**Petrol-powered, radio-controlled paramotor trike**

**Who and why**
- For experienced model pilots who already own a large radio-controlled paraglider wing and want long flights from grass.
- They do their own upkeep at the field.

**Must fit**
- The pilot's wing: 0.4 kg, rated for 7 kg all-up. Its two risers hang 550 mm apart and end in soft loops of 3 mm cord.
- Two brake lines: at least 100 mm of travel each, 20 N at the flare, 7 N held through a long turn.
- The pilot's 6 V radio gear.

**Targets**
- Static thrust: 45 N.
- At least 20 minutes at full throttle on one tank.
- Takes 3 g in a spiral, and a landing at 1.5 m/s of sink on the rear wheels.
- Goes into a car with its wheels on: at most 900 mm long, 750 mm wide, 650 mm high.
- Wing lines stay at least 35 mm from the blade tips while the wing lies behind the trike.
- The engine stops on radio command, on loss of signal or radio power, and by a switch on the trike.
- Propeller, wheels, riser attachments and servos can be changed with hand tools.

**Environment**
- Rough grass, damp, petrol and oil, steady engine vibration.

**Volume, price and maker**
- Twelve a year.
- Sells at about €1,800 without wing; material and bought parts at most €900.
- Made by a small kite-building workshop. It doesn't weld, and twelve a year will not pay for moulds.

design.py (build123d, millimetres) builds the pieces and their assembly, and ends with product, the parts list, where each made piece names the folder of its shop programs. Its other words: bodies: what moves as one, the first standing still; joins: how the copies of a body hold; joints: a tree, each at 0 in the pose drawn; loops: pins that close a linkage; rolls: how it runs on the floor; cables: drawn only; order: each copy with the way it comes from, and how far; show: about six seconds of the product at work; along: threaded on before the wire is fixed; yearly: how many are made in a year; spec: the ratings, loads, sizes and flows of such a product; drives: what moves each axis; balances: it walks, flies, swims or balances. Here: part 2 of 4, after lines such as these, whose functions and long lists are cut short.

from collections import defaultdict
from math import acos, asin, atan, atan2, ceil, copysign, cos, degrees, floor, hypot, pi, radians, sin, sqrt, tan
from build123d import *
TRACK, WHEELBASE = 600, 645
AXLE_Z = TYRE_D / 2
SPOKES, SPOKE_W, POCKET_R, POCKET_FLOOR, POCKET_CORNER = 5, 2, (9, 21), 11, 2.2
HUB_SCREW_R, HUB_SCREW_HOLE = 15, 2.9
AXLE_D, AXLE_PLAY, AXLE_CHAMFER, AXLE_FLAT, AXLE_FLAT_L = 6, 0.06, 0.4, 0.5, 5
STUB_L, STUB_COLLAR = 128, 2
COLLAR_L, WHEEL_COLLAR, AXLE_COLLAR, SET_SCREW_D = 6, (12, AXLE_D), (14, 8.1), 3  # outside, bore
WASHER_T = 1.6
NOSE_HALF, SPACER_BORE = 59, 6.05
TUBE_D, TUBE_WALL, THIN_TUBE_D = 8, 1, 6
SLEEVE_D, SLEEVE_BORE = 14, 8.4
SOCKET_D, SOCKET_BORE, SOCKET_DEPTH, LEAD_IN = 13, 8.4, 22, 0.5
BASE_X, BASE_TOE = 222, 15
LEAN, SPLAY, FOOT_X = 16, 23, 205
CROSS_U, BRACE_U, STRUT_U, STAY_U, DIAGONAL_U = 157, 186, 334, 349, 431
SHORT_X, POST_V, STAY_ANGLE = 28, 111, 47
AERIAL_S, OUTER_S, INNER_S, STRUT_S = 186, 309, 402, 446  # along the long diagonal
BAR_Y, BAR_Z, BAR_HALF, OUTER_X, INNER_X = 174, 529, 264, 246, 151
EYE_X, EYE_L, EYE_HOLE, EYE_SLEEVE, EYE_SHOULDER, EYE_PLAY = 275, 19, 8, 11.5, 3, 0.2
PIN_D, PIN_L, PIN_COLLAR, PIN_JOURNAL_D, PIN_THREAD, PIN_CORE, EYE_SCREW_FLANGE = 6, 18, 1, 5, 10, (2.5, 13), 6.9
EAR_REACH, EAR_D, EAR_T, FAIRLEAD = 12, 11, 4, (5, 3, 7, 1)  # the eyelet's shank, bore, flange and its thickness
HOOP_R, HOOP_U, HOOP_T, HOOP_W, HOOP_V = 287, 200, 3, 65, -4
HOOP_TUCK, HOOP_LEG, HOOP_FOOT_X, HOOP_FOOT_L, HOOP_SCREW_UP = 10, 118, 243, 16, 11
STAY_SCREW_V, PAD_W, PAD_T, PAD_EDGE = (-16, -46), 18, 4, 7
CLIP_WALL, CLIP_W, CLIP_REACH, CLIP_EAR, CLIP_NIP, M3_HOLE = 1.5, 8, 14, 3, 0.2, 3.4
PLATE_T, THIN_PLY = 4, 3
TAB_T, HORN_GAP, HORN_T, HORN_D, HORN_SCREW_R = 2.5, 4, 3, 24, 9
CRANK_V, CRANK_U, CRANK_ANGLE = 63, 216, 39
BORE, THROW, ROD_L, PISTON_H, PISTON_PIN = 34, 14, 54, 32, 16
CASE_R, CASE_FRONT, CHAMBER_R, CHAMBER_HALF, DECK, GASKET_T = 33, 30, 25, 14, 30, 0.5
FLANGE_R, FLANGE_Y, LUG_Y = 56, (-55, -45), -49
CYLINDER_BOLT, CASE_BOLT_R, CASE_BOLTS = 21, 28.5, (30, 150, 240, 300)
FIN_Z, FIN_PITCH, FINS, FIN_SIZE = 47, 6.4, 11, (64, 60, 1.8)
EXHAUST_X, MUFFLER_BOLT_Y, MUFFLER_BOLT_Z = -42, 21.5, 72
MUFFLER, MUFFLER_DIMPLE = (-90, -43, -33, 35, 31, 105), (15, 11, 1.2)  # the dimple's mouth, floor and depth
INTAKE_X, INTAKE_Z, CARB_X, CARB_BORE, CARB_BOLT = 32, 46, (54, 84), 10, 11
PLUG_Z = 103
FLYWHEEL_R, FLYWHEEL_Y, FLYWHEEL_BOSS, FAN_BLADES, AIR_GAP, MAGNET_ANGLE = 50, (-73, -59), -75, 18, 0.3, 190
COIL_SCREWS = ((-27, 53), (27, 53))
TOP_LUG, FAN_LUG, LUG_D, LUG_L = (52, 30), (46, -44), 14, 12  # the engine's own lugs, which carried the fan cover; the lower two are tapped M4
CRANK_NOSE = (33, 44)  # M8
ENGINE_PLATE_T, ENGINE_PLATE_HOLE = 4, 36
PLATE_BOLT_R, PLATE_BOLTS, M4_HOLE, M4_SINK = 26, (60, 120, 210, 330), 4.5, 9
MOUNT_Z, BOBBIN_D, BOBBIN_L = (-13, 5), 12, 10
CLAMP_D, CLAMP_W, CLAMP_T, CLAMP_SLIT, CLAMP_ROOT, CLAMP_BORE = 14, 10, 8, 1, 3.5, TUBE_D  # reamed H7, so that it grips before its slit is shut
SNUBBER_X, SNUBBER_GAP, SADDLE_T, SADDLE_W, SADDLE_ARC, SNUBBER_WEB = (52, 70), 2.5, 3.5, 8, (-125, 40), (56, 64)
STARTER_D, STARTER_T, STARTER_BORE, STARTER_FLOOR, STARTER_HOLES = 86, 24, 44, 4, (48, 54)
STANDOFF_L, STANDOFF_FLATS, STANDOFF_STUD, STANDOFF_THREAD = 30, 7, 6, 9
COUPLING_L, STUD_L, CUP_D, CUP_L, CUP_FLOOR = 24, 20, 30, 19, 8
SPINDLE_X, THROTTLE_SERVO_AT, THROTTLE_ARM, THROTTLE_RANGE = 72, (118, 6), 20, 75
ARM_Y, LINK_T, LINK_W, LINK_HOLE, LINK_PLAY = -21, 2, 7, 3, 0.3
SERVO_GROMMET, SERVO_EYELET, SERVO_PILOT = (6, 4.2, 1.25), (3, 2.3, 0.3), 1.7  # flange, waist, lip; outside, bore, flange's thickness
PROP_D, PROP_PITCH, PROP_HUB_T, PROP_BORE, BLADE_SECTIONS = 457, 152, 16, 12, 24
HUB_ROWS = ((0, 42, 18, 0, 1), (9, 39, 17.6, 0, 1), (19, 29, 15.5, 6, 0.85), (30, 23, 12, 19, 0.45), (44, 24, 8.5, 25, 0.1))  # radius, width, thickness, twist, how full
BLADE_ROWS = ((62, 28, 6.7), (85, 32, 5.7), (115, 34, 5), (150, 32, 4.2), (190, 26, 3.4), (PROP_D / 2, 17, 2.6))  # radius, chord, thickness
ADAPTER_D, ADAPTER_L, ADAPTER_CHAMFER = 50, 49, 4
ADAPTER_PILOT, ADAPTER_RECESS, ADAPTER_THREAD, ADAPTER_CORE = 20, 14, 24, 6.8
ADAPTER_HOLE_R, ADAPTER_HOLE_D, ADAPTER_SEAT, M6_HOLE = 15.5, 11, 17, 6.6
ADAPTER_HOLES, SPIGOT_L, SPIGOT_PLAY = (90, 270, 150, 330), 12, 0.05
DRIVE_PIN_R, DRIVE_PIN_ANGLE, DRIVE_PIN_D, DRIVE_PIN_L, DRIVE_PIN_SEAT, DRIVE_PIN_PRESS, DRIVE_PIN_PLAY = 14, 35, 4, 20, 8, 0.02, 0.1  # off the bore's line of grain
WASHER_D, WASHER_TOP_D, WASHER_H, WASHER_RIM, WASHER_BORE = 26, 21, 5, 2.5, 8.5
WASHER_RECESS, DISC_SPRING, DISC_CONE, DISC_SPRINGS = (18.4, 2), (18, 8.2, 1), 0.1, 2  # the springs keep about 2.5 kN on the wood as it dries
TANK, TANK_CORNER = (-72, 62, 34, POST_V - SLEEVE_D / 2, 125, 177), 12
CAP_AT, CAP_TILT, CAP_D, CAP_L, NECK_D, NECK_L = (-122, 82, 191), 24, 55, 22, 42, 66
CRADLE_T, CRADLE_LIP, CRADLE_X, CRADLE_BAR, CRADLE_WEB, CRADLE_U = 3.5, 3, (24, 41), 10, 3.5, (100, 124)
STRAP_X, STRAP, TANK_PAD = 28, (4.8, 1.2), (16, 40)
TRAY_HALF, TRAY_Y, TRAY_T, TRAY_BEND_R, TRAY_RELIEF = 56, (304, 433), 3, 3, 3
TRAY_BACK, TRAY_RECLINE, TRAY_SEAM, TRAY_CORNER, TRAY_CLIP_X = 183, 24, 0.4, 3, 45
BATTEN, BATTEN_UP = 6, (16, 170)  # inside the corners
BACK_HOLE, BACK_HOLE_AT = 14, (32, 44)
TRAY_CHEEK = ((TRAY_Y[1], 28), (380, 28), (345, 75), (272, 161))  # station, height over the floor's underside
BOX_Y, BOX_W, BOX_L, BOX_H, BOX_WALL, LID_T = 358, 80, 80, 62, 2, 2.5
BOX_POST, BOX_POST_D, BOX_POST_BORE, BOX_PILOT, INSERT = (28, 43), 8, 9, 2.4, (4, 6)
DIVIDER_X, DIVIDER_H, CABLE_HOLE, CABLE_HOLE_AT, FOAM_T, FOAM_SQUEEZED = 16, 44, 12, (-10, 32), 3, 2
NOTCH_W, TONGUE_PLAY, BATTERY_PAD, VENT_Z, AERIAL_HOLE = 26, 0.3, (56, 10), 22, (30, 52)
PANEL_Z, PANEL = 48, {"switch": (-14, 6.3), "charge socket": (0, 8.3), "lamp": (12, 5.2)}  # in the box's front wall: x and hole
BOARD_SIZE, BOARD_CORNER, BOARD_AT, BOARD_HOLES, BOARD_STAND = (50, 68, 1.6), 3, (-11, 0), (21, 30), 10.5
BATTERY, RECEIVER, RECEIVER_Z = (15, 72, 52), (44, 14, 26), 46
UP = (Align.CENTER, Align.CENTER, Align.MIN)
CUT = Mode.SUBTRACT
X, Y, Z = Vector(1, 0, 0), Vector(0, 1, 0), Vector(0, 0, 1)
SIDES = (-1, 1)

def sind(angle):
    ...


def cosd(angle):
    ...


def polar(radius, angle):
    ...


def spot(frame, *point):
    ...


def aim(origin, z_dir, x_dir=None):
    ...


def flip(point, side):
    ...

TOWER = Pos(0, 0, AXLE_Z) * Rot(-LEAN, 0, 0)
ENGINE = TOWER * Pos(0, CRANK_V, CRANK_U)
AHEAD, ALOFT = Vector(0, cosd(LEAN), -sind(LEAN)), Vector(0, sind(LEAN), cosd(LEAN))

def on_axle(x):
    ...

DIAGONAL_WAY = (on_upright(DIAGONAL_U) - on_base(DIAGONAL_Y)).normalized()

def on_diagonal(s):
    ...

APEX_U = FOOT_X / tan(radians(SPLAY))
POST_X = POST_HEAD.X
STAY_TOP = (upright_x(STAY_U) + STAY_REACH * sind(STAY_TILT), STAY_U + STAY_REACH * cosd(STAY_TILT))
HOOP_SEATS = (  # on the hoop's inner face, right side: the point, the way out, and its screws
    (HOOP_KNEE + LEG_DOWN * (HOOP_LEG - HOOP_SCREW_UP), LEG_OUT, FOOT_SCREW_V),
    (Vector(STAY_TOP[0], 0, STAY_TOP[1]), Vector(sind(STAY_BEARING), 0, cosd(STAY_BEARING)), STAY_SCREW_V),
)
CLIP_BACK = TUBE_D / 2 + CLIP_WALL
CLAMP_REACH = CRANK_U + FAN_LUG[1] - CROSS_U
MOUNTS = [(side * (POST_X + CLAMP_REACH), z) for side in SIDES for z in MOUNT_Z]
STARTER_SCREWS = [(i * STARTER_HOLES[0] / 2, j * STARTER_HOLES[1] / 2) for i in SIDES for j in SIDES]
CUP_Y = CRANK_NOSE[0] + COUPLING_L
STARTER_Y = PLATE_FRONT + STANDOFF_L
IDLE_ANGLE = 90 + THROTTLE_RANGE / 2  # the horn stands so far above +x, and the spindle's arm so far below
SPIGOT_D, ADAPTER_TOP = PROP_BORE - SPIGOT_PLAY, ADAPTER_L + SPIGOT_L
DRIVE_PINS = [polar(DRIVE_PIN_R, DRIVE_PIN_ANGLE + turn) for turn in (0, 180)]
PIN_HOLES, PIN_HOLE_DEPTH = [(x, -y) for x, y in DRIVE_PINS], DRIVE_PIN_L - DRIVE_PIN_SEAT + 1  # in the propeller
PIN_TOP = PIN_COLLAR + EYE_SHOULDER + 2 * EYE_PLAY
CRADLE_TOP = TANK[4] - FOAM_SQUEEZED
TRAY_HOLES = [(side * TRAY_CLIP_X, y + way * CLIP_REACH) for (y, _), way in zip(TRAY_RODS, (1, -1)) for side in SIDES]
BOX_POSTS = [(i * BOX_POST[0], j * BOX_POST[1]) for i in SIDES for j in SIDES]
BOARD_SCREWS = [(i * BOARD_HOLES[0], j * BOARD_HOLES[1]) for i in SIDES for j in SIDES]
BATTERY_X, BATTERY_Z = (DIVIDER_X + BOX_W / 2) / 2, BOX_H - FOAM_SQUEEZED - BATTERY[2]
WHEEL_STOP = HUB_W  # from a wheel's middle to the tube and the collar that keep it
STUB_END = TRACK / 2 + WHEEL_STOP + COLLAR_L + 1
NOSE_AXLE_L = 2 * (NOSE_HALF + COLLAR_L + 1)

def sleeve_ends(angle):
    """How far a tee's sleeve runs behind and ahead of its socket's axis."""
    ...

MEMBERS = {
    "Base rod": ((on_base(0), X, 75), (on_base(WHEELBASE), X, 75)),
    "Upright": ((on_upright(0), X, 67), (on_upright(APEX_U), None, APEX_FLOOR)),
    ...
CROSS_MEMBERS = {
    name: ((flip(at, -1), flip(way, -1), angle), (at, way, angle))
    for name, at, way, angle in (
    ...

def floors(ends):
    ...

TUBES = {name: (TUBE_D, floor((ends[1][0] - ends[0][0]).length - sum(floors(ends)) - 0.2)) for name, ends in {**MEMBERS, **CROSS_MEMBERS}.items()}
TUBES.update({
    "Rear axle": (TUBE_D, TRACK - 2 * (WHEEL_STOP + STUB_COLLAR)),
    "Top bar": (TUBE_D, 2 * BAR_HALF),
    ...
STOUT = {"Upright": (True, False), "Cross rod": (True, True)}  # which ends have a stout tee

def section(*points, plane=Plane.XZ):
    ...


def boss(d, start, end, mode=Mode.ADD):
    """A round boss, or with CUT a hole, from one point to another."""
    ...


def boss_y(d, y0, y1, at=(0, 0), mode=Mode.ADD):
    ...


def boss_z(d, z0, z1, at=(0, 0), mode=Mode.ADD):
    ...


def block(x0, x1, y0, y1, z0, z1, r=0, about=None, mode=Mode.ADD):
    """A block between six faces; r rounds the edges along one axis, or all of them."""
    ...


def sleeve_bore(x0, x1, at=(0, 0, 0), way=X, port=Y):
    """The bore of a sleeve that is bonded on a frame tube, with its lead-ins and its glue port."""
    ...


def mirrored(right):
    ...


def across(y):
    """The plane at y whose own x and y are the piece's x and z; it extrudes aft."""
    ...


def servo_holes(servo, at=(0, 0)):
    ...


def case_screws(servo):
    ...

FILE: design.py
def make_base_gasket():
    with BuildPart() as part:
        block(-27, 27, -27, 27, DECK, DECK + GASKET_T)
        boss_z(BORE + 1, DECK, DECK + 1, mode=CUT)
        block(-6, 6, -22, 22, DECK, DECK + 1, mode=CUT)
        with GridLocations(2 * CYLINDER_BOLT, 2 * CYLINDER_BOLT, 2, 2):
            Hole(2.75)
    return part.part


def make_cylinder():
    """Blind, piston ported: intake on the right, exhaust on the left, a transfer passage fore and aft."""
    foot, squish = DECK + GASKET_T, THROW + ROD_L + PISTON_PIN + 1
    with BuildPart() as part:
        block(-27, 27, -27, 27, foot, foot + 5.5, 5, Axis.Z)
        boss_z(BORE + 8, foot, PLUG_Z + 9)
        block(-9, 9, -25, 25, foot, 66)
        with BuildSketch(*[Plane.XY.offset(FIN_Z + k * FIN_PITCH) for k in range(FINS)]):
            RectangleRounded(*FIN_SIZE[:2], 4)
        extrude(amount=FIN_SIZE[2])
        block(EXHAUST_X, -15, -27, 27, 54, 78, 3, Axis.X)
        block(15, INTAKE_X, -12, 12, foot, 63)
        boss_z(26, PLUG_Z, PLUG_Z + 12, mode=CUT)
        revolve(section((0, foot), (BORE / 2, foot), (BORE / 2, squish), (12, squish), (7, squish + 5), (5, squish + 5), (5, PLUG_Z), (0, PLUG_Z)), Axis.Z, mode=CUT)
        block(-6, 6, -22, 22, foot, 61, mode=CUT)
        block(EXHAUST_X, 0, -10, 10, 57, 66, 3, Axis.X, CUT)
        boss(CARB_BORE, (0, 0, INTAKE_Z), (INTAKE_X, 0, INTAKE_Z), CUT)
        for side in SIDES:
            boss(5, (EXHAUST_X, side * MUFFLER_BOLT_Y, MUFFLER_BOLT_Z), (EXHAUST_X + 15, side * MUFFLER_BOLT_Y, MUFFLER_BOLT_Z), CUT)
            boss(4, (INTAKE_X - 12, 0, INTAKE_Z + side * CARB_BOLT), (INTAKE_X, 0, INTAKE_Z + side * CARB_BOLT), CUT)
        with GridLocations(2 * CYLINDER_BOLT, 2 * CYLINDER_BOLT, 2, 2):
            Hole(2.75)
    return part.part


def make_crankshaft():
    """Along y, with the crank pin toward +x."""
    with BuildPart() as part:
        revolve(section((0, -87), (4, -87), (4, FLYWHEEL_BOSS - 3), (4.5, FLYWHEEL_BOSS - 3), (6, FLYWHEEL_Y[1]), (6, -CHAMBER_HALF), (8, -CHAMBER_HALF), (8, -12), (0, -12), plane=Plane.XY), Axis.Y)
        revolve(section((0, 12), (8, 12), (8, CHAMBER_HALF), (6, CHAMBER_HALF), (6, CRANK_NOSE[0]), (4, CRANK_NOSE[0]), (4, CRANK_NOSE[1]), (0, CRANK_NOSE[1]), plane=Plane.XY), Axis.Y)
        with BuildSketch(across(13), across(-5)):
            Circle(22)
            for side in SIDES:
                Polygon(*[(-3, side * 23), (0, side * 10), (23, side * 8), (23, side * 23)][::side], align=None, mode=CUT)
        extrude(amount=8)
        boss_y(10, -5, 5, (THROW, 0))
        block(3.5, 7, -70, -62, -1.5, 1.5, mode=CUT)
    return part.part


def make_flywheel_key():
    with BuildPart() as part:
        block(3.5, 7, -70, -62, -1.5, 1.5)
    return part.part


def ring(outer, inner, width):
    with BuildPart() as part:
        Cylinder(outer / 2, width, align=UP)
        Hole(inner / 2)
    return part.part


def make_bearing_outer_ring():
    # 6001; its balls and cage are in one with this ring
    return ring(28, 17.2, 8)


def make_bearing_inner_ring():
    return ring(17.1, 12, 8)


def make_crank_seal():
    """12 x 22 x 7 lip seal."""
    with BuildPart() as part:
        revolve(section((11, 0), (11, 7), (6.5, 7), (5.65, 3), (5.65, 2), (7.2, 2), (7.6, 5.5), (9.5, 5.5), (9.5, 0)), Axis.Z)
    return part.part


def make_big_end_cage():
    # Both needle cages are plain sleeves that go with the rod
    return ring(14, 10.04, 9.6)


def make_small_end_cage():
    return ring(11, 8.04, 9.6)


def make_connecting_rod():
    with BuildPart() as part:
        boss_y(19, -4.8, 4.8)
        boss_y(15, -4.8, 4.8, (0, ROD_L))
        extrude(section((-5, 0), (5, 0), (3.5, ROD_L), (-3.5, ROD_L)), amount=2, both=True)
        boss_y(14, -5, 5, mode=CUT)
        boss_y(11, -5, 5, (0, ROD_L), CUT)
    return part.part


def make_piston():
    """About its pin."""
    r, skirt = BORE / 2 - 0.03, PISTON_PIN - PISTON_H
    with BuildPart() as part:
        revolve(section((r - 1.5, skirt), (r, skirt), (r, PISTON_PIN), (0, PISTON_PIN), (0, PISTON_PIN - 3.5), (r - 5, PISTON_PIN - 3.5), (r - 3.5, 6), (r - 1.5, 4)), Axis.Z)
        for side in SIDES:
            boss_y(13, side * 5, side * 15.6)
        boss_y(8, -r, r, mode=CUT)
        for z in (PISTON_PIN - 4, PISTON_PIN - 7.5):
            revolve(section((r - 1.5, z), (r + 1, z), (r + 1, z + 1.5), (r - 1.5, z + 1.5)), Axis.Z, mode=CUT)
    return part.part


def make_piston_ring():
    with BuildPart() as part:
        add(ring(BORE - 0.02, BORE - 2.8, 1.5))
        block(0, BORE, -0.2, 0.2, 0, 2, mode=CUT)
    return part.part


def make_wrist_pin():
    return ring(8, 5, 28)


def make_flywheel():
    """Die cast round its magnets, with the cooling fan on its aft face and two clutch holes."""
    aft, fore = FLYWHEEL_Y
    with BuildPart() as part:
        revolve(section(
            (4.5, FLYWHEEL_BOSS - 3), (ADAPTER_PILOT / 2 - 0.02, FLYWHEEL_BOSS - 3), (ADAPTER_PILOT / 2 - 0.02, FLYWHEEL_BOSS), (24, FLYWHEEL_BOSS), (25, aft + 4),
            (42, aft + 4), (FLYWHEEL_R - 2, aft), (FLYWHEEL_R, aft + 1), (FLYWHEEL_R, fore), (43, fore), (41, fore - 7), (23, fore - 7), (21, fore), (6, fore), plane=Plane.XY), Axis.Y)
        with BuildSketch() as blade:
            Polygon((27, aft + 5), (27, aft - 15), (45, aft - 15), (48, aft + 1), (48, aft + 5), align=None)
            fillet(blade.vertices().group_by(Axis.Y)[0].sort_by(Axis.X)[-1], 5)
        with BuildPart(mode=Mode.PRIVATE) as fin:
            extrude(blade.sketch, amount=0.9, both=True)
        with Locations([Rot(0, 360 * k / FAN_BLADES, 0) * Pos(37, 0, 0) * Rot(0, -14, 0) * Pos(-37, 0, 0) for k in range(FAN_BLADES)]):
            add(fin.part)
        pad = section((36, aft + 5), (36, aft - 6), (45, aft - 6), (FLYWHEEL_R - 0.5, aft + 2), (FLYWHEEL_R - 0.5, aft + 5), plane=Plane.XY)
        for angle in (MAGNET_ANGLE, MAGNET_ANGLE + 180):  # the magnets, and their counterweight
            revolve(Rot(0, -angle, 0) * pad, Axis.Y, 60)
        block(3.5, 7, FLYWHEEL_BOSS - 3, fore, -1.5, 1.5, mode=CUT)
        for side in SIDES:
            boss_y(6, FLYWHEEL_BOSS, fore, (0, side * ADAPTER_HOLE_R), CUT)
    return part.part


def make_starter_cup():
    """M8; its foot is on z = 0."""
    with BuildPart() as part:
        boss_z(CUP_D, 0, CUP_L)
        boss_z(CUP_D - 3, CUP_FLOOR, CUP_L, mode=CUT)
        Hole(4)
    return part.part


def make_coil_core():
    """The laminated legs, which stand one air gap off the flywheel."""
    with BuildPart() as part:
        with BuildSketch(across(FLYWHEEL_Y[1] - 2)):
            with Locations((0, 63)):
                RectangleRounded(66, 52, 9)
            Circle(FLYWHEEL_R + AIR_GAP, mode=CUT)
            with Locations((-13, 50), (13, 50)):
                Rectangle(14, 14, mode=CUT)
            with Locations(COIL_SCREWS):
                Circle(M4_HOLE / 2, mode=CUT)
        extrude(amount=11)
    return part.part


def make_ignition_coil():
    face = FLYWHEEL_Y[1] - 13
    with BuildPart() as part:
        block(-22, 27, face - 17, face, 57, 80, 2)
        block(-20, 22, face - 6, face, 57, 82)
        boss_z(9, 70, 84, (-15, face - 9))
        block(0, 5, face - 10, face - 9, 80, 87)
    return part.part


def make_spark_plug():
    """M10 x 1, 12.7 reach; it seats on z = 0."""
    with BuildPart() as part:
        boss_z(10, -12.7, 0)
        boss_z(15, 0, 2)
        with BuildSketch(Plane.XY.offset(2)):
            RegularPolygon(8, 6, major_radius=False)
        extrude(amount=8)
        boss_z(10, 10, 28)
        boss_z(5, 28, 34)
    return part.part


def make_plug_boot():
    with BuildPart() as part:
        boss_z(17, 16, 46)
        fillet(part.edges().group_by(Axis.Z)[-1], 4)
        boss(11, (0, 0, 37), (0, -28, 33))
        boss_z(10, 16, 28, mode=CUT)
        boss_z(5, 28, 34, mode=CUT)
    return part.part


def muffler_bolts(d, x0, x1, mode):
    for side in SIDES:
        boss(d, (x0, side * MUFFLER_BOLT_Y, MUFFLER_BOLT_Z), (x1, side * MUFFLER_BOLT_Y, MUFFLER_BOLT_Z), mode)


def make_exhaust_gasket():
    with BuildPart() as part:
        block(MUFFLER[1], EXHAUST_X, -35, 27, 42, 104, 6, Axis.X)
        block(MUFFLER[1], EXHAUST_X, -10, 10, 57, 66, 3, Axis.X, CUT)
        muffler_bolts(5.5, MUFFLER[1], EXHAUST_X, CUT)
    return part.part


def make_muffler():
    """Two drawn shells, crimped at a seam, with tubes round the bolts and a hood that turns the exhaust outboard, away from the nylon tees."""
    x0, x1, y0, y1, z0, z1 = MUFFLER
    seam, wall = (x0 + x1) / 2, 0.7
    with BuildPart() as part:
        block(*MUFFLER, 9)
        block(seam - 1.2, seam + 1.2, y0 - 2, y1 + 2, z0 - 2, z1 + 2, 11, Axis.X)
        block(x0 + 9, seam, y0 + 9, y1 - 9, z1 - 1, z1 + 4, 1.5, Axis.Y)
        block(x0 + wall, x1 - wall, y0 + wall, y1 - wall, z0 + wall, z1 - wall, 9 - wall, mode=CUT)
        block(x0, seam - 3, y0 + 12, y0 + 36, z1 + 0.3, z1 + 3.2, mode=CUT)
        block(x0 + 12, seam - 4, y0 + 13, y0 + 25, z1 - 2, z1 + 2, mode=CUT)
        muffler_bolts(7.5, x0, x1, Mode.ADD)
        mouth, seat, depth = MUFFLER_DIMPLE
        muffler_bolts(mouth, x0 + wall / 2, x0 + depth + wall, Mode.ADD)
        with Locations([aim((x0, side * MUFFLER_BOLT_Y, MUFFLER_BOLT_Z), X) for side in SIDES]):
            Cone(mouth / 2, seat / 2, depth, align=UP, mode=CUT)
        muffler_bolts(5.5, x0, x1, CUT)
        block(x1 - 2, x1, -10, 10, 57, 66, 3, Axis.X, CUT)
    return part.part


def make_spark_screen():
    x0, y0, z = MUFFLER[0] + 10, MUFFLER[2] + 11, MUFFLER[5] - 0.7
    with BuildPart() as part:
        block(x0, x0 + 12, y0, y0 + 16, z - 0.4, z)
        with Locations((x0 + 6, y0 + 8, z)):
            with GridLocations(2.6, 3, 3, 4):
                Box(2, 2.4, 2, mode=CUT)
    return part.part


def intake_holes(x0, x1):
    boss(CARB_BORE, (x0, 0, INTAKE_Z), (x1, 0, INTAKE_Z), CUT)
    for side in SIDES:
        boss(M4_HOLE, (x0, 0, INTAKE_Z + side * CARB_BOLT), (x1, 0, INTAKE_Z + side * CARB_BOLT), CUT)


def make_intake_insulator():
    with BuildPart() as part:
        block(INTAKE_X, CARB_X[0], -14, 14, INTAKE_Z - 16, INTAKE_Z + 16, 6, Axis.X)
        intake_holes(INTAKE_X, CARB_X[0])
    return part.part


def make_carburettor():
    """Diaphragm carburettor, 10 mm: pump cover and primer above, metering cover and two hose barbs below."""
    x0, x1 = CARB_X
    with BuildPart() as part:
        block(x0, x1, -15, 15, INTAKE_Z - 16, INTAKE_Z + 16, 2, Axis.X)
        block(x0 + 1, x1 - 1, -14, 14, INTAKE_Z - 20, INTAKE_Z + 26, 5, Axis.Z)
        boss_z(22, INTAKE_Z, INTAKE_Z + 30, (69, 0))
        boss_y(8, ARM_Y + HORN_T + 0.2, 17, (SPINDLE_X, INTAKE_Z))
        for side in SIDES:
            boss_z(3.5, INTAKE_Z - 27, INTAKE_Z - 20, (62, side * 7))
        boss_y(4.06, -20, 17, (SPINDLE_X, INTAKE_Z), CUT)
        intake_holes(x0, x1)
    return part.part


def make_primer_bulb():
    with BuildPart() as part:
        boss_z(18, 0, 20)
        fillet(part.edges().group_by(Axis.Z)[-1], 8)
        boss_z(15, 0, 12, mode=CUT)
    return part.part


def make_choke_lever():
    # Stands open; on the bought carburettor it swings a shutter over the mouth for a cold start
    with BuildPart() as part:
        with BuildSketch(Plane.YZ.offset(CARB_X[1])):
            with Locations(Pos(-26, INTAKE_Z + 26) * Rot(0, 0, -25)):
                SlotOverall(46, 7)
        extrude(amount=2)
    return part.part


def make_throttle_spindle():
    """Spindle along y with its butterfly, and its arm toward +x."""
    with BuildPart() as part:
        boss_y(4, ARM_Y, 19)
        boss_y(7, 17.2, 19)
        with BuildSketch(across(ARM_Y + HORN_T)):
            SlotCenterPoint((THROTTLE_ARM / 2, 0), (THROTTLE_ARM, 0), 7)
        extrude(amount=HORN_T)
        with Locations(Rot(0, THROTTLE_RANGE - IDLE_ANGLE, 0)):
            Cylinder(CARB_BORE / 2 - 0.15, 0.8)
        boss_y(2, ARM_Y, ARM_Y + HORN_T, (THROTTLE_ARM, 0), CUT)
    return part.part


def make_starter():
    # A trimmer's flat recoil starter with four screws. Rope, spring and pawls are left in one with the housing
    aft, fore = STARTER_Y, STARTER_Y + STARTER_T
    rope = (aft + fore) / 2
    with BuildPart() as part:
        boss_y(STARTER_D, aft, fore)
        fillet(part.edges().group_by(Axis.Y)[-1], 6)
        boss(11, (-30, rope, 10), (-51, rope, 10))
        boss(12, (-51, rope, -8), (-51, rope, 28))
        boss_y(STARTER_BORE, aft, CUP_Y + CUP_L + 2, mode=CUT)
        for at in STARTER_SCREWS:
            boss_y(M4_HOLE, aft, fore, at, CUT)
            boss_y(8, aft + STARTER_FLOOR, fore, at, CUT)
    return part.part


# ---------------------------------------------------------------- engine mounting
def make_engine_plate():
    """Seen from the front, so its x runs to the cart's left."""
    x, (low, high), (corner, top) = round(MOUNTS[-1][0]) + 9, MOUNT_Z, (size / 2 + 6 for size in STARTER_HOLES)
    half = [(corner, -top), (40, low - 8), (x, low - 8), (x, high + 8), (34, high + 8), (corner, top)]
    with BuildPart() as part:
        with BuildSketch() as outline:
            Polygon(*half, *[(-a, b) for a, b in half[::-1]], align=None)
            fillet(outline.vertices(), 6)
            Circle(ENGINE_PLATE_HOLE / 2, mode=CUT)
        extrude(amount=ENGINE_PLATE_T)
        with Locations(MOUNTS):
            Hole(M4_HOLE / 2)
        with Locations(STARTER_SCREWS):
            Hole(2)
        with Locations([(*polar(PLATE_BOLT_R, angle), ENGINE_PLATE_T) for angle in PLATE_BOLTS]):
            CounterSinkHole(M4_HOLE / 2, M4_SINK / 2, counter_sink_angle=90)
    return part.part


def make_bobbin():
    """Rubber mount with an M4 stud below z = 0 and an M4 socket on top."""
    with BuildPart() as part:
        boss_z(BOBBIN_D, 0, BOBBIN_L)
        boss_z(4, -10, 0)
        boss_z(4, BOBBIN_L - 6, BOBBIN_L, mode=CUT)
    return part.part


def clamp_outline():
    with BuildSketch() as sketch:
        Circle(CLAMP_D / 2)
        Rectangle(CLAMP_REACH + CLAMP_W / 2, CLAMP_T, align=(Align.MIN, Align.CENTER))
        fillet(sketch.vertices().filter_by_position(Axis.X, 1, CLAMP_D / 2), CLAMP_ROOT)
    return sketch.sketch


def make_mount_clamp():
    """A slit clamp round a tube along z; the bobbin's screw draws it shut."""
    with BuildPart() as part:
        extrude(clamp_outline(), amount=CLAMP_W / 2, both=True)
        Hole(CLAMP_BORE / 2)
        chamfer(part.edges().filter_by(GeomType.CIRCLE).filter_by(lambda edge: edge.is_closed), LEAD_IN)
        block(0, CLAMP_REACH + CLAMP_W, -CLAMP_SLIT / 2, CLAMP_SLIT / 2, -CLAMP_W, CLAMP_W, mode=CUT)
        boss_y(M4_HOLE, -CLAMP_T, CLAMP_T, (CLAMP_REACH, 0), CUT)
    return part.part


def make_right_snubber():
    """Bonded on the cross rod, in the tower's frame. Its saddle catches the engine's lug after 2.5 of travel, half the flywheel's gap to the rod."""
    lug, rod = (FAN_LUG[0], CRANK_U + FAN_LUG[1]), Vector(0, 0, CROSS_U)
    inner, aft = LUG_D / 2 + SNUBBER_GAP, CRANK_V + LUG_Y
    with BuildPart() as part:
        boss(SLEEVE_D, rod + X * SNUBBER_X[0], rod + X * SNUBBER_X[1])
        block(*SNUBBER_WEB, 0, aft + SADDLE_W, CROSS_U - 4, lug[1] + 2, 2, Axis.Y)
        wall = section((inner, aft), (inner + SADDLE_T, aft), (inner + SADDLE_T, aft + SADDLE_W), (inner, aft + SADDLE_W), plane=Plane.XY)
        revolve(Pos(lug[0], 0, lug[1]) * Rot(0, -SADDLE_ARC[1], 0) * wall, Axis((lug[0], 0, lug[1]), Y), SADDLE_ARC[1] - SADDLE_ARC[0])
        block(lug[0], SNUBBER_WEB[0] + 2, aft, aft + SADDLE_W, CROSS_U - 4, lug[1])
        boss_y(2 * inner, aft, aft + SADDLE_W, lug, CUT)
        sleeve_bore(*SNUBBER_X, rod, X, -Y)
    return part.part


def make_left_snubber():
    return mirrored(make_right_snubber())


# ---------------------------------------------------------------- tank
CAP_WAY = Vector(-cosd(CAP_TILT), 0, sind(CAP_TILT))
CAP_FOOT = Vector(CAP_AT) - CAP_WAY * CAP_L
TANK_PORT = (46, 82)


def make_tank():
    """0.4 litre, with a slanting filler neck on the left."""
    x0, x1, y0, y1, z0, z1 = TANK
    wall, root, mouth = 1.8, CAP_FOOT - CAP_WAY * NECK_L, CAP_FOOT + CAP_WAY * 14
    with BuildPart() as part:
        block(*TANK, TANK_CORNER)
        boss(NECK_D, root, mouth)
        block(x0 + wall, x1 - wall, y0 + wall, y1 - wall, z0 + wall, z1 - wall, TANK_CORNER - wall, mode=CUT)
        boss(NECK_D - 2 * wall, root - CAP_WAY, mouth, CUT)
        boss_z(12, z1 - 4, z1, TANK_PORT, CUT)
    return part.part


def make_tank_cradle():
    """Bonded on both posts, in the tower's frame: two ribs and a cross bar under the tank, which turn up round its edges."""
    x0, x1, y0, y1, z0, z1 = TANK
    bottom, lip, middle = CRADLE_TOP - CRADLE_T, z0 + CRADLE_LIP, (y0 + y1) / 2
    with BuildPart() as part:
        block(x0, x1, y0, y1, bottom, z1, TANK_CORNER)
        with BuildSketch(Plane.XY.offset(bottom)):
            with Locations([(side * sum(CRADLE_X) / 2, middle) for side in SIDES]):
                Rectangle(CRADLE_X[1] - CRADLE_X[0], y1 - y0)
            with Locations(((x0 + x1) / 2, middle)):
                Rectangle(x1 - x0, CRADLE_BAR)
        extrude(amount=lip - bottom, mode=Mode.INTERSECT)
        for side in SIDES:
            web = section((POST_V, CRADLE_U[0]), (POST_V, CRADLE_U[1]), (y0 + TANK_CORNER, CRADLE_U[1]), (y0 + TANK_CORNER, bottom), plane=Plane.YZ.offset(side * POST_X))
            extrude(web, amount=CRADLE_WEB / 2, both=True)
            boss_z(SLEEVE_D, *CRADLE_U, (side * POST_X, POST_V))
            sleeve_bore(*CRADLE_U, (side * POST_X, POST_V, 0), Z)
        block(x0, x1, y0, y1, CRADLE_TOP, z1, TANK_CORNER, mode=CUT)
    return part.part


def make_tank_pad():
    return foam_pad(*TANK_PAD)


def make_tank_strap():
    """A cable tie round the tank and one rib of its cradle."""
    (width, t), y0, y1, z0, z1 = STRAP, *TANK[2:4], CRADLE_TOP - CRADLE_T, TANK[5]
    with BuildPart() as part:
        block(-width / 2, width / 2, y0 - t, y1 + t, z0 - t, z1 + t, TANK_CORNER + t, Axis.X)
        block(-width / 2 - 1, width / 2 + 1, y1 + t / 2, y1 + 6, (z0 + z1) / 2 - 3.5, (z0 + z1) / 2 + 3.5)
        block(-width, width, y0, y1, z0, z1, TANK_CORNER, Axis.X, CUT)
    return part.part


def make_tank_cap():
    # Its mouth is on z = 0. Its thread and seal on the neck are left plain
    r = CAP_D / 2
    with BuildPart() as part:
        revolve(section((NECK_D / 2, 0), (r, 0), (r, 16), (r - 3, 19), (17, 19), (15, CAP_L), (2.5, CAP_L), (2.5, 14), (NECK_D / 2, 14)), Axis.Z)
        with PolarLocations(r + 5, 8):
            Cylinder(6, 2 * CAP_L, mode=CUT)
    return part.part


def make_cap_vent():
    with BuildPart() as part:
        boss_z(5, 14, CAP_L)
        boss_z(7, CAP_L, CAP_L + 1)
    return part.part


def make_fuel_pickup():
    # The grommet that both hoses pass, the dip hose and its weighted filter; hose and filter are drawn solid
    with BuildPart() as part:
        boss_z(12, -4, 0)
        boss_z(15, 0, 3)
        boss(4.5, (-2.5, 0, -3), (-14, -6, -42))
        boss(11, (-10, -6, -44), (-32, -6, -44))
        boss_z(2.5, -4, 3, (3, 0), CUT)
    return part.part


# ---------------------------------------------------------------- propeller
def make_adapter():
    """z = 0 bears on the flywheel's boss, and the spigot centres the propeller. Two of the four holes take its screws; the others save weight."""
    r, pilot_r, spigot, tapped = ADAPTER_D / 2, ADAPTER_PILOT / 2, SPIGOT_D / 2, ADAPTER_TOP - ADAPTER_THREAD
    holes = [(*polar(ADAPTER_HOLE_R, angle), ADAPTER_L) for angle in ADAPTER_HOLES]
    with BuildPart() as part:
        revolve(section(
            (pilot_r + LEAD_IN, 0), (r - ADAPTER_CHAMFER, 0), (r, ADAPTER_CHAMFER), (r, ADAPTER_L - LEAD_IN), (r - LEAD_IN, ADAPTER_L),
            (spigot, ADAPTER_L), (spigot, ADAPTER_TOP - LEAD_IN), (spigot - LEAD_IN, ADAPTER_TOP), (4, ADAPTER_TOP), (4, tapped),
            (ADAPTER_CORE / 2, tapped), (ADAPTER_CORE / 2, ADAPTER_RECESS), (pilot_r, ADAPTER_RECESS), (pilot_r, LEAD_IN)), Axis.Z)
        with Locations(holes):
            Hole(ADAPTER_HOLE_D / 2, ADAPTER_L - ADAPTER_SEAT)
        with Locations(holes[:2]):
            Hole(M6_HOLE / 2)
        with Locations([(*at, ADAPTER_L) for at in DRIVE_PINS]):
            Hole((DRIVE_PIN_D - DRIVE_PIN_PRESS) / 2, DRIVE_PIN_SEAT)
            Hole(DRIVE_PIN_D / 2 - 0.1, DRIVE_PIN_SEAT + 1)
    return part.part


def make_prop_washer():
    with BuildPart() as part:
        revolve(section((WASHER_BORE / 2, 0), (WASHER_D / 2, 0), (WASHER_D / 2, WASHER_RIM), (WASHER_TOP_D / 2, WASHER_H), (WASHER_BORE / 2, WASHER_H)), Axis.Z)
        boss_z(WASHER_RECESS[0], WASHER_H - WASHER_RECESS[1], WASHER_H, mode=CUT)
    return part.part


def make_disc_spring():
    """DIN 2093, as the bolt holds it: its cone is 0.5 high when free."""
    outside, bore, t = DISC_SPRING
    with BuildPart() as part:
        revolve(section((bore / 2, DISC_CONE), (outside / 2, 0), (outside / 2, t), (bore / 2, t + DISC_CONE)), Axis.Z)
    return part.part


def blade_section(x, chord, thickness, twist, full):
    """A closed outline across the blade at x: full = 1 is the hub's rounded slab, 0 a flat-faced aerofoil."""
    def point(angle):
        c, s = -cosd(angle), sind(angle)
        bulge = 1 / (c**4 + s**4) ** 0.25
        slab = c * bulge * chord / 2, s * bulge * thickness / 2
        foil = c * chord / 2, thickness * (0.5 * (1 - 0.35 * c) * s + 0.28 * (s * s - 0.5))
        y, z = (a * full + b * (1 - full) for a, b in zip(slab, foil))
        return Vector(x, -y * cosd(twist) - z * sind(twist), z * cosd(twist) - y * sind(twist) + PROP_HUB_T / 2)

    angles = range(0, 360, 15)
    tangents = [(point(angle + 1) - point(angle - 1)) / 2 for angle in angles]
    return Face(Wire([Edge.make_spline([point(angle) for angle in angles], tangents, periodic=True, parameters=[*angles, 360], scale=False)]))


def blade_row(radius):
    """Chord, thickness, twist and fullness at a radius, on a smooth curve through the listed rows."""
    rows = [*HUB_ROWS, *((r, chord, thickness, degrees(atan(PROP_PITCH / (2 * pi * r))), 0) for r, chord, thickness in BLADE_ROWS)]
    rates = [[(v - u) / (b[0] - a[0]) for u, v in zip(a, b)] for a, b in zip(rows, rows[1:])]
    slopes = [[0] * 5, *([2 * p * q / (p + q) if p * q > 0 else 0 for p, q in zip(a, b)] for a, b in zip(rates, rates[1:])), rates[-1]]
    k = max(k for k, row in enumerate(rows[:-1]) if row[0] <= radius)
    h = rows[k + 1][0] - rows[k][0]
    t = (radius - rows[k][0]) / h
    return [(1 + 2 * t) * (1 - t) ** 2 * a + t * (1 - t) ** 2 * h * p + t * t * (3 - 2 * t) * b + t * t * (t - 1) * h * q for a, b, p, q in zip(rows[k], rows[k + 1], slopes[k], slopes[k + 1])][1:]


def blade():
    """One blade along -x with its half of the hub."""
    stations = [PROP_D / 2 * k / BLADE_SECTIONS for k in range(-BLADE_SECTIONS, 2)]
    with BuildPart() as part:
        loft([blade_section(x, *blade_row(abs(x))) for x in stations])
        split(bisect_by=Plane.YZ, keep=Keep.BOTTOM)
    return part.part


def make_propeller():
    """Pusher: z points upstream, and it turns anticlockwise from behind. The hub's faces are planed flat; it is balanced on its bore."""
    with BuildPart() as part:
        with PolarLocations(0, 2):
            add(blade())
        split(bisect_by=Plane.XY, keep=Keep.TOP)
        split(bisect_by=Plane.XY.offset(PROP_HUB_T), keep=Keep.BOTTOM)
        boss_z(PROP_BORE, -1, PROP_HUB_T + 1, mode=CUT)
        for at in PIN_HOLES:
            boss_z(DRIVE_PIN_D + DRIVE_PIN_PLAY, PROP_HUB_T - PIN_HOLE_DEPTH, PROP_HUB_T + 1, at, CUT)
    return part.part


# ---------------------------------------------------------------- tray and radio
def tray_back():
    """The plane of the back's outer face; its origin is where the bend ends, and its y runs up the back."""
    r, turn = TRAY_BEND_R + TRAY_T, 90 - TRAY_RECLINE
    return Plane((0, TRAY_Y[0] + r - r * sind(turn), r - r * cosd(turn)), x_dir=X, z_dir=(0, -sind(turn), -cosd(turn)))


def cheek_outline():
    """Station and height of a cheek's corners; its rear edge covers the edge of the back."""
    r = TRAY_BEND_R + TRAY_T
    along_back = [tray_back().from_local_coords((0, up)) for up in (TRAY_BACK, 2 * TRAY_RELIEF)]
    return [(TRAY_Y[1], r), *TRAY_CHEEK, *((point.Y, point.Z) for point in along_back), (TRAY_Y[0] + r + TRAY_RELIEF, r)]


def back_outline():
    """The right half of the back, from its bend upward."""
    narrow, wide = TRAY_HALF - TRAY_T - TRAY_BEND_R, TRAY_HALF - TRAY_T - TRAY_SEAM
    return [(narrow, 0), (narrow, TRAY_RELIEF), (wide, 2 * TRAY_RELIEF), (wide, TRAY_BACK)]

def make_tray():
    """One sheet: a floor, two cheeks and a reclined back, folded hot. z = 0 is the floor's underside."""
    r, turn = TRAY_BEND_R + TRAY_T, 90 - TRAY_RECLINE
    half, rear = TRAY_HALF - r, TRAY_Y[0] + r
    with BuildPart() as part:
        block(-half, half, rear, TRAY_Y[1], 0, TRAY_T)
        for side in SIDES:
            with BuildSketch(Plane.YZ.offset(side * half)):
                with Locations((rear + TRAY_RELIEF, 0)):
                    Rectangle(TRAY_Y[1] - rear - TRAY_RELIEF, TRAY_T, align=Align.MIN)
            revolve(axis=Axis((side * half, 0, r), (0, -side, 0)), revolution_arc=90)
            with BuildSketch(Plane.YZ.offset(side * (TRAY_HALF - TRAY_T / 2))) as cheek:
                Polygon(*cheek_outline(), align=None)
                fillet(cheek.vertices().filter_by(lambda corner: corner.Y >= TRAY_CHEEK[0][1] - 1), TRAY_CORNER)
            extrude(amount=TRAY_T / 2, both=True)
        with BuildSketch(across(rear)):
            with Locations((0, TRAY_T / 2)):
                Rectangle(2 * half, TRAY_T)
        revolve(axis=Axis((0, rear, r), -X), revolution_arc=turn)
        with BuildSketch(tray_back()):
            Polygon(*back_outline(), *[(-x, up) for x, up in back_outline()[::-1]], align=None)
            with Locations(BACK_HOLE_AT):
                Circle(BACK_HOLE / 2, mode=CUT)
        extrude(amount=-TRAY_T)
        for at in TRAY_HOLES:
            boss_z(M3_HOLE, 0, TRAY_T, at, CUT)
    return part.part


def make_tray_batten():
    """Cemented into a corner of the tray, it ties the cheek to the back."""
    with BuildPart() as part:
        Box(BATTEN, BATTEN, BATTEN_UP[1] - BATTEN_UP[0], align=UP)
    return part.part


def box_outline():
    with BuildSketch() as sketch:
        RectangleRounded(BOX_W, BOX_L, 3)
        with Locations(BOX_POSTS):
            Circle(BOX_POST_D / 2)
    return sketch.sketch


def make_radio_box():
    inner_w, inner_l = BOX_W - 2 * BOX_WALL, BOX_L - 2 * BOX_WALL
    with BuildPart() as part:
        extrude(box_outline(), amount=BOX_H)
        block(-TRAY_CLIP_X - 5, TRAY_CLIP_X + 5, TRAY_HOLES[0][1] - BOX_Y - 6, TRAY_HOLES[-1][1] - BOX_Y + 6, 0, BOX_WALL, 5, Axis.Z)
        for x, y in TRAY_HOLES:
            boss_z(M3_HOLE, 0, BOX_WALL, (x, y - BOX_Y), CUT)
        with BuildSketch(Plane.XY.offset(BOX_WALL)):
            RectangleRounded(inner_w, inner_l, 1)
        extrude(amount=BOX_H, mode=CUT)
        block(DIVIDER_X, DIVIDER_X + BOX_WALL, -inner_l / 2, inner_l / 2, BOX_WALL, DIVIDER_H)
        block(inner_w / 2, BOX_W / 2, -NOTCH_W / 2, NOTCH_W / 2, DIVIDER_H, BOX_H, mode=CUT)  # finger and thumb take the battery over the divider and through this notch
        for side in SIDES:  # the battery stands on two ledges, between two ribs
            block(DIVIDER_X, inner_w / 2, side * 20 - 1, side * 20 + 1, BOX_WALL, BATTERY_Z)
            block(BATTERY_X - 3, BATTERY_X + 3, *sorted((side * (BATTERY[1] / 2 + 0.7), side * inner_l / 2)), BOX_WALL, DIVIDER_H)
        for x, y in BOARD_SCREWS:
            boss_z(7, BOX_WALL, BOARD_STAND, (BOARD_AT[0] + x, y))
            boss_z(BOX_PILOT, 1.5, BOARD_STAND, (BOARD_AT[0] + x, y), CUT)
        for at in BOX_POSTS:
            boss_z(INSERT[0], BOX_H - BOX_POST_BORE, BOX_H, at, CUT)
        boss_y(CABLE_HOLE, -BOX_L / 2, -inner_l / 2, CABLE_HOLE_AT, CUT)
        for x, hole in PANEL.values():
            boss_y(hole, inner_l / 2, BOX_L / 2, (x, PANEL_Z), CUT)
        boss(3, (-BOX_W / 2, *AERIAL_HOLE), (-inner_w / 2, *AERIAL_HOLE), CUT)
        with Locations((-BOX_W / 2, 0, VENT_Z)):  # vents
            with Locations([(0, y, 0) for y in range(-24, 25, 8)]):
                Box(2 * BOX_WALL, 2.5, 12, mode=CUT)
    return part.part


def make_radio_lid():
    with BuildPart() as part:
        extrude(box_outline(), amount=LID_T)
        with Locations(BOX_POSTS):
            Hole(M3_HOLE / 2)
        block(BOX_W / 2 - BOX_WALL, BOX_W / 2, TONGUE_PLAY - NOTCH_W / 2, NOTCH_W / 2 - TONGUE_PLAY, DIVIDER_H - BOX_H + TONGUE_PLAY, 0)  # shuts the notch
    return part.part


def foam_pad(width, height):
    with BuildPart() as part:
        with BuildSketch():
            RectangleRounded(width, height, 2)
        extrude(amount=FOAM_T)
    return part.part


def make_battery_pad():
    return foam_pad(*BATTERY_PAD)


def make_lid_pad():
    return foam_pad(12, 40)


def make_receiver_pad():
    return foam_pad(RECEIVER[0], RECEIVER[2])


def make_battery():
    """Five AA NiMH cells side by side in shrink sleeve."""
    with BuildPart() as part:
        with BuildSketch():
            SlotOverall(BATTERY[1], BATTERY[0], rotation=90)
        extrude(amount=BATTERY[2])
    return part.part


def make_receiver():
    w, t, h = RECEIVER
    with BuildPart() as part:
        block(-w / 2, w / 2, -t, 0, -h / 2, h / 2, 2, Axis.Y)
        block(-w / 2 + 2, -w / 2 + 10, -t, -t + 6, -9, 9, mode=CUT)  # servo sockets, 2.54 pitch
    return part.part


def make_power_board():
    with BuildPart() as part:
        with BuildSketch():
            RectangleRounded(*BOARD_SIZE[:2], BOARD_CORNER)
        extrude(amount=BOARD_SIZE[2])
        with Locations(BOARD_SCREWS):
            Hole(1.6)
    return part.part


def make_grommet():
    with BuildPart() as part:
        r = CABLE_HOLE / 2
        revolve(section((r - 1.5, -1.5), (r + 1.5, -1.5), (r + 1.5, 0), (r, 0), (r, BOX_WALL), (r + 1.5, BOX_WALL), (r + 1.5, BOX_WALL + 1.5), (r - 1.5, BOX_WALL + 1.5)), Axis.Z)
    return part.part


def make_power_switch():
    """Miniature toggle switch; its shoulder bears inside the wall at z = 0."""
    # The toggle is in one with the body
    with BuildPart() as part:
        block(-6.5, 6.5, -4, 4, -10, 0)
        for x in (-4.7, 0):
            block(x - 0.4, x + 0.4, -1, 1, -15, -10)
        boss_z(6, 0, 8)
        boss(2.6, (0, 0, 6), (1.4, 0, 17))
    return part.part


def make_charge_socket():
    """Barrel socket 5.5 x 2.1, M8 x 1; its flange bears on z = 0."""
    with BuildPart() as part:
        boss_z(10, 0, 2)
        boss_z(8, -8, 0)
        boss_z(6.5, -13, -8)
        boss_z(5.6, -7, 2, mode=CUT)
        boss_z(2, -7, 0.5)
    return part.part


def make_lamp():
    """5 mm LED; its flange stands on z = 0."""
    with BuildPart() as part:
        boss_z(5, 0, 8.6)
        fillet(part.edges().group_by(Axis.Z)[-1], 2.4)
        boss_z(5.8, 0, 1)
        for side in SIDES:
            boss_z(0.5, -4, 0, (side * 1.27, 0))
    return part.part


# ---------------------------------------------------------------- standard parts
# The engine shakes everything: each machine screw that has no lock nut goes in with medium thread locker.
def screw(d, length, head_d, head_h, drive="socket"):
    with BuildPart() as part:
        if drive == "hexagon":
            with BuildSketch():
                RegularPolygon(head_d / 2, 6, major_radius=False)
            extrude(amount=head_h)
        elif drive == "countersunk":
            revolve(section((0, -head_h), (d / 2, -head_h), (head_d / 2, 0), (0, 0)), Axis.Z)
        elif head_h:
            boss_z(head_d, 0, head_h)
            fillet(part.edges().group_by(Axis.Z)[-1], head_h * (0.5 if drive == "cross" else 0.1))
        boss_z(d, -length, 0)
        top = 0 if drive == "countersunk" else head_h
        if drive == "cross":
            with Locations((0, 0, top)):
                with PolarLocations(0, 2, angular_range=180):
                    Box(d, d / 5, head_h, mode=CUT)
        elif drive != "hexagon":
            with BuildSketch(Plane.XY.offset(top)):
                RegularPolygon(d * (0.4 if top else 0.25), 6, major_radius=False)
            extrude(amount=-d / 2, mode=CUT)
    return part.part


def nut(d, flats, height, insert=0):
    with BuildPart() as part:
        with BuildSketch():
            RegularPolygon(flats / 2, 6, major_radius=False)
        extrude(amount=height)
        if insert:
            boss_z(0.94 * flats, height, height + insert)
        Hole(d / 2)
    return part.part


def make_drive_pin():
    with BuildPart() as part:
        boss_z(DRIVE_PIN_D, 0, DRIVE_PIN_L)
    return part.part


def make_insert():
    """Brass heat-set insert, flush at z = 0."""
    with BuildPart() as part:
        boss_z(INSERT[0], -INSERT[1], 0)
        Hole(1.5)
    return part.part


def make_eye_screw():
    with BuildPart() as part:
        add(screw(3, 8, 5.2, 1.65))
        revolve(section((2, 0), (EYE_SCREW_FLANGE / 2, 0), (EYE_SCREW_FLANGE / 2, 0.7), (2, 0.7)), Axis.Z)
    return part.part


def make_standoff():
    """M4 stud below z = 0, M4 socket on top."""
    with BuildPart() as part:
        with BuildSketch():
            RegularPolygon(STANDOFF_FLATS / 2, 6, major_radius=False)
        extrude(amount=STANDOFF_L)
        boss_z(4, -STANDOFF_STUD, 0)
        boss_z(4, STANDOFF_L - STANDOFF_THREAD, STANDOFF_L, mode=CUT)
    return part.part


def make_starter_stud():
    with BuildPart() as part:
        boss_z(8, -STUD_L, 0)
    return part.part


# ---------------------------------------------------------------- where each copy goes, and what holds it
PLACES, JOINS, BODIES, ORDER = defaultdict(list), [], defaultdict(list), []


def place(piece, at, body="frame"):
    PLACES[piece].append(at)
    copy = f"{piece}-{len(PLACES[piece])}"
    BODIES[body].append(copy)
    return copy


def copies(piece, shape):
    return [at * shape for at in PLACES[piece]]


def step(put, way, travel=30):
    return {"put": [put] if isinstance(put, str) else list(put), "from": Vector(way).normalized(), "travel": travel}


def group(name, steps, way=None, travel=30, **how):
    return [{"group": name, "steps": steps}, step("@" + name, way, travel) if way else {"put": ["@" + name], **how}]


def bolted(screw_piece, at, way, nut_piece=None, grip=0, body="frame"):
    """A screw whose head bears at this point and looks this way, with its nut beyond the grip: the steps that put them in."""
    way = Vector(way).normalized()
    steps = [step(place(screw_piece, aim(at, way), body), way, 16 + grip)]
    if nut_piece:
        steps.append(step(place(nut_piece, aim(at - way * grip, -way), body), -way, 8))
    return steps


def place_tee(at, through, way, angle, stout=False):
    """The socket lies exactly on its tube; the sleeve's play takes up the odd fraction of a degree."""
    through = through if through.dot(way) > -1e-9 else -through
    normal = (through - way * through.dot(way)).normalized()
    return place("Stout tee" if stout else f"Tee {angle}", aim(at, way * sind(angle) - normal * cosd(angle), way * cosd(angle) + normal * sind(angle)))


class Member:
    """A tube with the tees on its ends."""

    def __init__(self, name, side=1):
        ends = [(flip(at, side), through and flip(through, side), angle) for at, through, angle in {**MEMBERS, **CROSS_MEMBERS}[name]]
        self.start, self.way, self.length = ends[0][0], (ends[1][0] - ends[0][0]).normalized(), TUBES[name][1]
        slack = (ends[1][0] - ends[0][0]).length - sum(floors(ends)) - self.length
        self.tube = place(name, aim(self.start + self.way * (floors(ends)[0] + slack / 2), self.way))
        self.tees = [through and place_tee(at, through, self.way * way, angle, stout) for (at, through, angle), way, stout in zip(ends, (1, -1), STOUT.get(name, (False, False)))]
        bond(self.tube, *filter(None, self.tees))

    def capped(self):
        return [step(tee, self.way * way) for tee, way in zip(self.tees, (-1, 1)) if tee]

    def built(self, *extra):
        return [{"put": [self.tube]}, *extra, *self.capped()]

    def threaded(self, way=-1):
        return [step(self.tube, self.way * way, self.length + 10), *self.capped()]


def bond(tube, *sleeves):
    JOINS.extend([tube, sleeve, "glue"] for sleeve in sleeves)


def place_clip(piece, tube, at, ear, back):
    clip = place(piece, aim(at, ear.cross(back), ear))
    JOINS.append([clip, tube, "clamp"])
    return clip


def in_tower(way):
    return X * way.X + AHEAD * way.Y + ALOFT * way.Z


def on_engine(x, y, z):
    return spot(ENGINE, x, y, z)


# The frame
M = {(name, side): Member(name, side) for name in MEMBERS for side in SIDES}
cross, sill, nose_cross = (Member(name) for name in CROSS_MEMBERS)
rear_axle = place("Rear axle", aim(on_axle(WHEEL_STOP + STUB_COLLAR - TRACK / 2), X))
top_bar = place("Top bar", aim((-BAR_HALF, BAR_Y, BAR_Z), X))
apex = place("Apex", TOWER * Pos(0, 0, APEX_U))
bond(top_bar, apex)
aerial_tee = place_tee(flip(on_diagonal(AERIAL_S), -1), flip(DIAGONAL_WAY, -1), (flip(DIAGONAL_WAY, -1) * cosd(47) + (-Y + flip(DIAGONAL_WAY, -1) * DIAGONAL_WAY.Y).normalized() * sind(47)), 47)
bond(M["Long diagonal", -1].tube, aerial_tee)
cradle, bracket = place("Tank cradle", TOWER), place("Throttle bracket", ENGINE)
for carrier in ("Post", "Upright"):
    bond(M[carrier, 1].tube, bracket)
spacers, stay_heads, hoop_feet, snubbers, mount_clamps, rear_clamps = {}, {}, {}, {}, {}, {}
for end, (side, hand) in enumerate(zip(SIDES, ("Left", "Right"))):
    def foot(name):
        return M[name, side].tees[0]

    def head(name):
        return M[name, side].tees[1]

    spacers[side] = place("Nose spacer", aim((side * WHEEL_STOP, WHEELBASE, AXLE_Z), X * side))
    stay_heads[side] = place(f"{hand} stay head", TOWER * Pos(side * STAY_TOP[0], 0, STAY_TOP[1]))
    hoop_feet[side] = place(f"{hand} hoop foot", TOWER * Pos(side * HOOP_FOOT_X, 0, 0))
    snubbers[side] = place(f"{hand} snubber", TOWER)
    bond(rear_axle, *map(foot, ("Base rod", "Upright", "Base diagonal", "Short upright")), hoop_feet[side])
    bond(top_bar, head("Outer arm"), head("Inner arm"))
    bond(spacers[side], head("Base rod"))
    bond(cross.tube, head("Short upright"), snubbers[side])
    bond(M["Post", side].tube, cradle)
    bond(sill.tube, foot("Post"))
    bond(M["Stay", side].tube, stay_heads[side])
    bond(M["Base diagonal", side].tube, sill.tees[end])
    bond(M["Base rod", side].tube, foot("Brace"), head("Base diagonal"), foot("Long diagonal"), nose_cross.tees[end])
    bond(M["Upright", side].tube, cross.tees[end], head("Brace"), head("Strut"), foot("Stay"), head("Long diagonal"), apex)
    bond(M["Long diagonal", side].tube, foot("Outer arm"), foot("Inner arm"), head("Post"), foot("Strut"))
    mount_clamps[side] = [place("Mount clamp", aim(spot(TOWER, side * POST_X, POST_V, CRANK_U + z), ALOFT, X * side)) for z in MOUNT_Z]
    rear_clamps[side] = place("Mount clamp", aim(spot(TOWER, side * FAN_LUG[0], 0, CROSS_U), X, ALOFT))
    JOINS += [[clamp, M["Post", side].tube, "clamp"] for clamp in mount_clamps[side]] + [[rear_clamps[side], cross.tube, "clamp"]]

# The frame goes together dry: each tube slides through its sleeves to their marks and bottoms in its own tees, so that the triangles set the shape.
# Epoxy is then injected through each port.
steps = [{"put": [cradle]}, *(step(M["Post", side].tube, ALOFT, 130) for side in SIDES), step(bracket, ALOFT, 190)]
for side in SIDES:
    steps += [*(step(clamp, ALOFT, 160) for clamp in mount_clamps[side]), *M["Post", side].capped()]
ORDER += group("posts", steps) + [step(sill.tube, -X, sill.length)]
ORDER += sill.capped()
for side in SIDES:
    diagonal = M["Long diagonal", side]
    tie_rod = M["Base diagonal", side]
    ORDER += [step(tie_rod.tees[0], -Y), step(tie_rod.tube, tie_rod.way, tie_rod.length), tie_rod.capped()[1], step(diagonal.tube, -diagonal.way, diagonal.length)]
    ORDER += group(f"strut {side}", M["Strut", side].built(), diagonal.way, 120)
    ORDER += group(f"inner arm {side}", M["Inner arm", side].built(), -diagonal.way, INNER_S + 10)
    ORDER += group(f"outer arm {side}", M["Outer arm", side].built(), -diagonal.way, OUTER_S + 10)
    ORDER += [step(aerial_tee, -diagonal.way, AERIAL_S + 10)] if side < 0 else []
    ORDER += diagonal.capped()
ORDER += [step(apex, ALOFT), step(top_bar, -X, 2 * BAR_HALF)]
shorts = [s for side in SIDES for s in (*group(f"short upright {side}", M["Short upright", side].built(), X * side, 130), step(rear_clamps[side], X * side, 110), step(snubbers[side], X * side, 100))]
ORDER += group("cross rod", cross.built(*shorts), -AHEAD, 60)
for side in SIDES:
    stay = M["Stay", side]
    ORDER += group(f"stay {side}", stay.built(step(stay_heads[side], stay.way)), -AHEAD, 40)
    ORDER += group(f"brace {side}", M["Brace", side].built(), X * side * cosd(SPLAY) + ALOFT * sind(SPLAY), 50)
    ORDER += M["Upright", side].threaded()
ORDER += group("nose cross rod", nose_cross.built(), Y, 40)
for side in SIDES:
    ORDER += M["Base rod", side].threaded()
ORDER += [step(rear_axle, -X, TRACK)]

# Collars, hoop and hang eyes
for side in SIDES:
    at = on_axle(side * (BASE_X + sleeve_ends(75)[0] + COLLAR_L / 2))
    ORDER += [step(place("Axle collar", aim(at, X, -Z)), X * side, 60), *bolted("Set screw", at - Z * (TUBE_D / 2 + 4), -Z), step(hoop_feet[side], X * side, 50)]
ORDER += [step(place("Hoop", TOWER), -AHEAD, 110)]
for side in SIDES:
    for at, out, screws in HOOP_SEATS:
        for v in screws:
            ORDER += bolted("Hoop screw", spot(TOWER, *(flip(at + out * HOOP_T, side) + Y * v)), in_tower(flip(out, side)), "Lock nut M3", HOOP_T + PAD_T)
FAIRLEADS = {}
for side, body in zip(SIDES, ("left eye", "right eye")):
    end, out = Vector(side * BAR_HALF, BAR_Y, BAR_Z), X * side
    FAIRLEADS[side] = flip(Vector(EYE_X, BAR_Y, BAR_Z), side) - AHEAD * EAR_REACH
    pin, eye = place("Eye pin", aim(end, out)), place("Hang eye", aim(end, ALOFT * side, out), body)
    eyelet = place("Fairlead", aim(FAIRLEADS[side] + ALOFT * EAR_T / 2, ALOFT), body)
    bond(top_bar, pin)
    bond(eye, eyelet)
    ORDER += [step(pin, out), step(eye, out), step(eyelet, ALOFT, 15), *bolted("Eye screw", end + out * PIN_TOP, out)]


# Wheels
def wheel(body, centre, out):
    """The steps that build one wheel aside. The bush is bonded in the first hub half, and the second slips over it."""
    faces = (aim(centre, out, Y), aim(centre, -out, Y))
    tyre = [place(piece, aim(centre, out, Z.cross(out)), body) for piece in ("Tyre", "Tyre valve")]
    hubs, bush = [place("Hub half", face, body) for face in faces], place("Wheel bush", faces[0], body)
    bond(hubs[0], bush)
    steps = [{"put": tyre}, step(hubs[0], out), step(bush, -out, 50), step(hubs[1], -out)]
    for k in range(SPOKES):
        steps += bolted("Hub screw", spot(faces[0], *polar(HUB_SCREW_R, 360 * k / SPOKES), POCKET_FLOOR), out, "Hub nut", 2 * POCKET_FLOOR, body)
    return steps


def washer(centre, way):
    return place("Wheel washer", aim(centre + way * (WHEEL_STOP - WASHER_T), way))


def collared(at, way):
    at = at + way * COLLAR_L / 2
    return [step(place("Wheel collar", aim(at, way, Z)), way, 15), *bolted("Set screw", at + Z * ((AXLE_D - AXLE_PLAY) / 2 - AXLE_FLAT + 4), Z)]


for side, body in zip(SIDES, ("left wheel", "right wheel")):
    centre, out = on_axle(side * TRACK / 2), X * side
    stub = place("Stub axle", aim(on_axle(side * STUB_END), Z, -out))
    bond(rear_axle, stub)
    ORDER += [step(stub, out, STUB_L), step(washer(centre, -out), out, 60), *group(body, wheel(body, centre, out), out, 70), step(washer(centre, out), out, 15)]
    ORDER += collared(centre + out * WHEEL_STOP, out)
NOSE = Vector(0, WHEELBASE, AXLE_Z)
nose_steps = wheel("nose wheel", NOSE, -X) + [step(washer(NOSE, X * side), X * side, 10) for side in SIDES]
ORDER += group("nose wheel", nose_steps, Y, 100)
ORDER += [step(place("Nose axle", Pos(NOSE - X * NOSE_AXLE_L / 2)), -X, NOSE_AXLE_L + 10)]
for side in SIDES:  # the spacers slide in over the axle, which lines them up; they are bonded with a feeler against the wheel
    ORDER += [step(spacers[side], X * side, 50), *collared(NOSE + X * side * NOSE_HALF, X * side)]


# Servos
def servo(case, output, sizes, at, turn, body, through=0):
    """A servo whose tabs lie on this plane, bolted through a plate or screwed down on its grommets: the steps that fit it, and its output's place."""
    shaft = at * Pos(0, sizes["shaft"], sizes["above"]) * Rot(0, 0, turn)
    maker, holes = case.rpartition(" ")[0], servo_holes(sizes)
    unit = [place(case, at), place(output, shaft, body)] + [place(f"{maker} screw head", at * Pos(point)) for point in case_screws(sizes)]
    unit += [] if through else [place(f"{maker} {piece}", at * Pos(point)) for point in holes for piece in ("grommet", "eyelet")]
    out = spot(at, 0, 0, 1) - at.position
    steps = [step(unit, out, sizes["below"] + 5)]
    for point in holes:
        if through:
            steps += bolted("Clip screw", spot(at, *point, -through), -out, "Lock nut M3", through + TAB_T)
        else:
            steps += bolted("Servo screw", spot(at, *point, TAB_T + SERVO_GROMMET[2]), out)
    return steps, shaft


PLATE_FACE = CLIP_BACK + PLATE_T
plates = {side: place("Servo plate", aim(spot(TOWER, 0, v, 0), AHEAD * -side, X * side)) for side, v in zip(SIDES, (CLIP_BACK, PLATE_FACE))}
steps, levers, BRAKES = [], [], {}
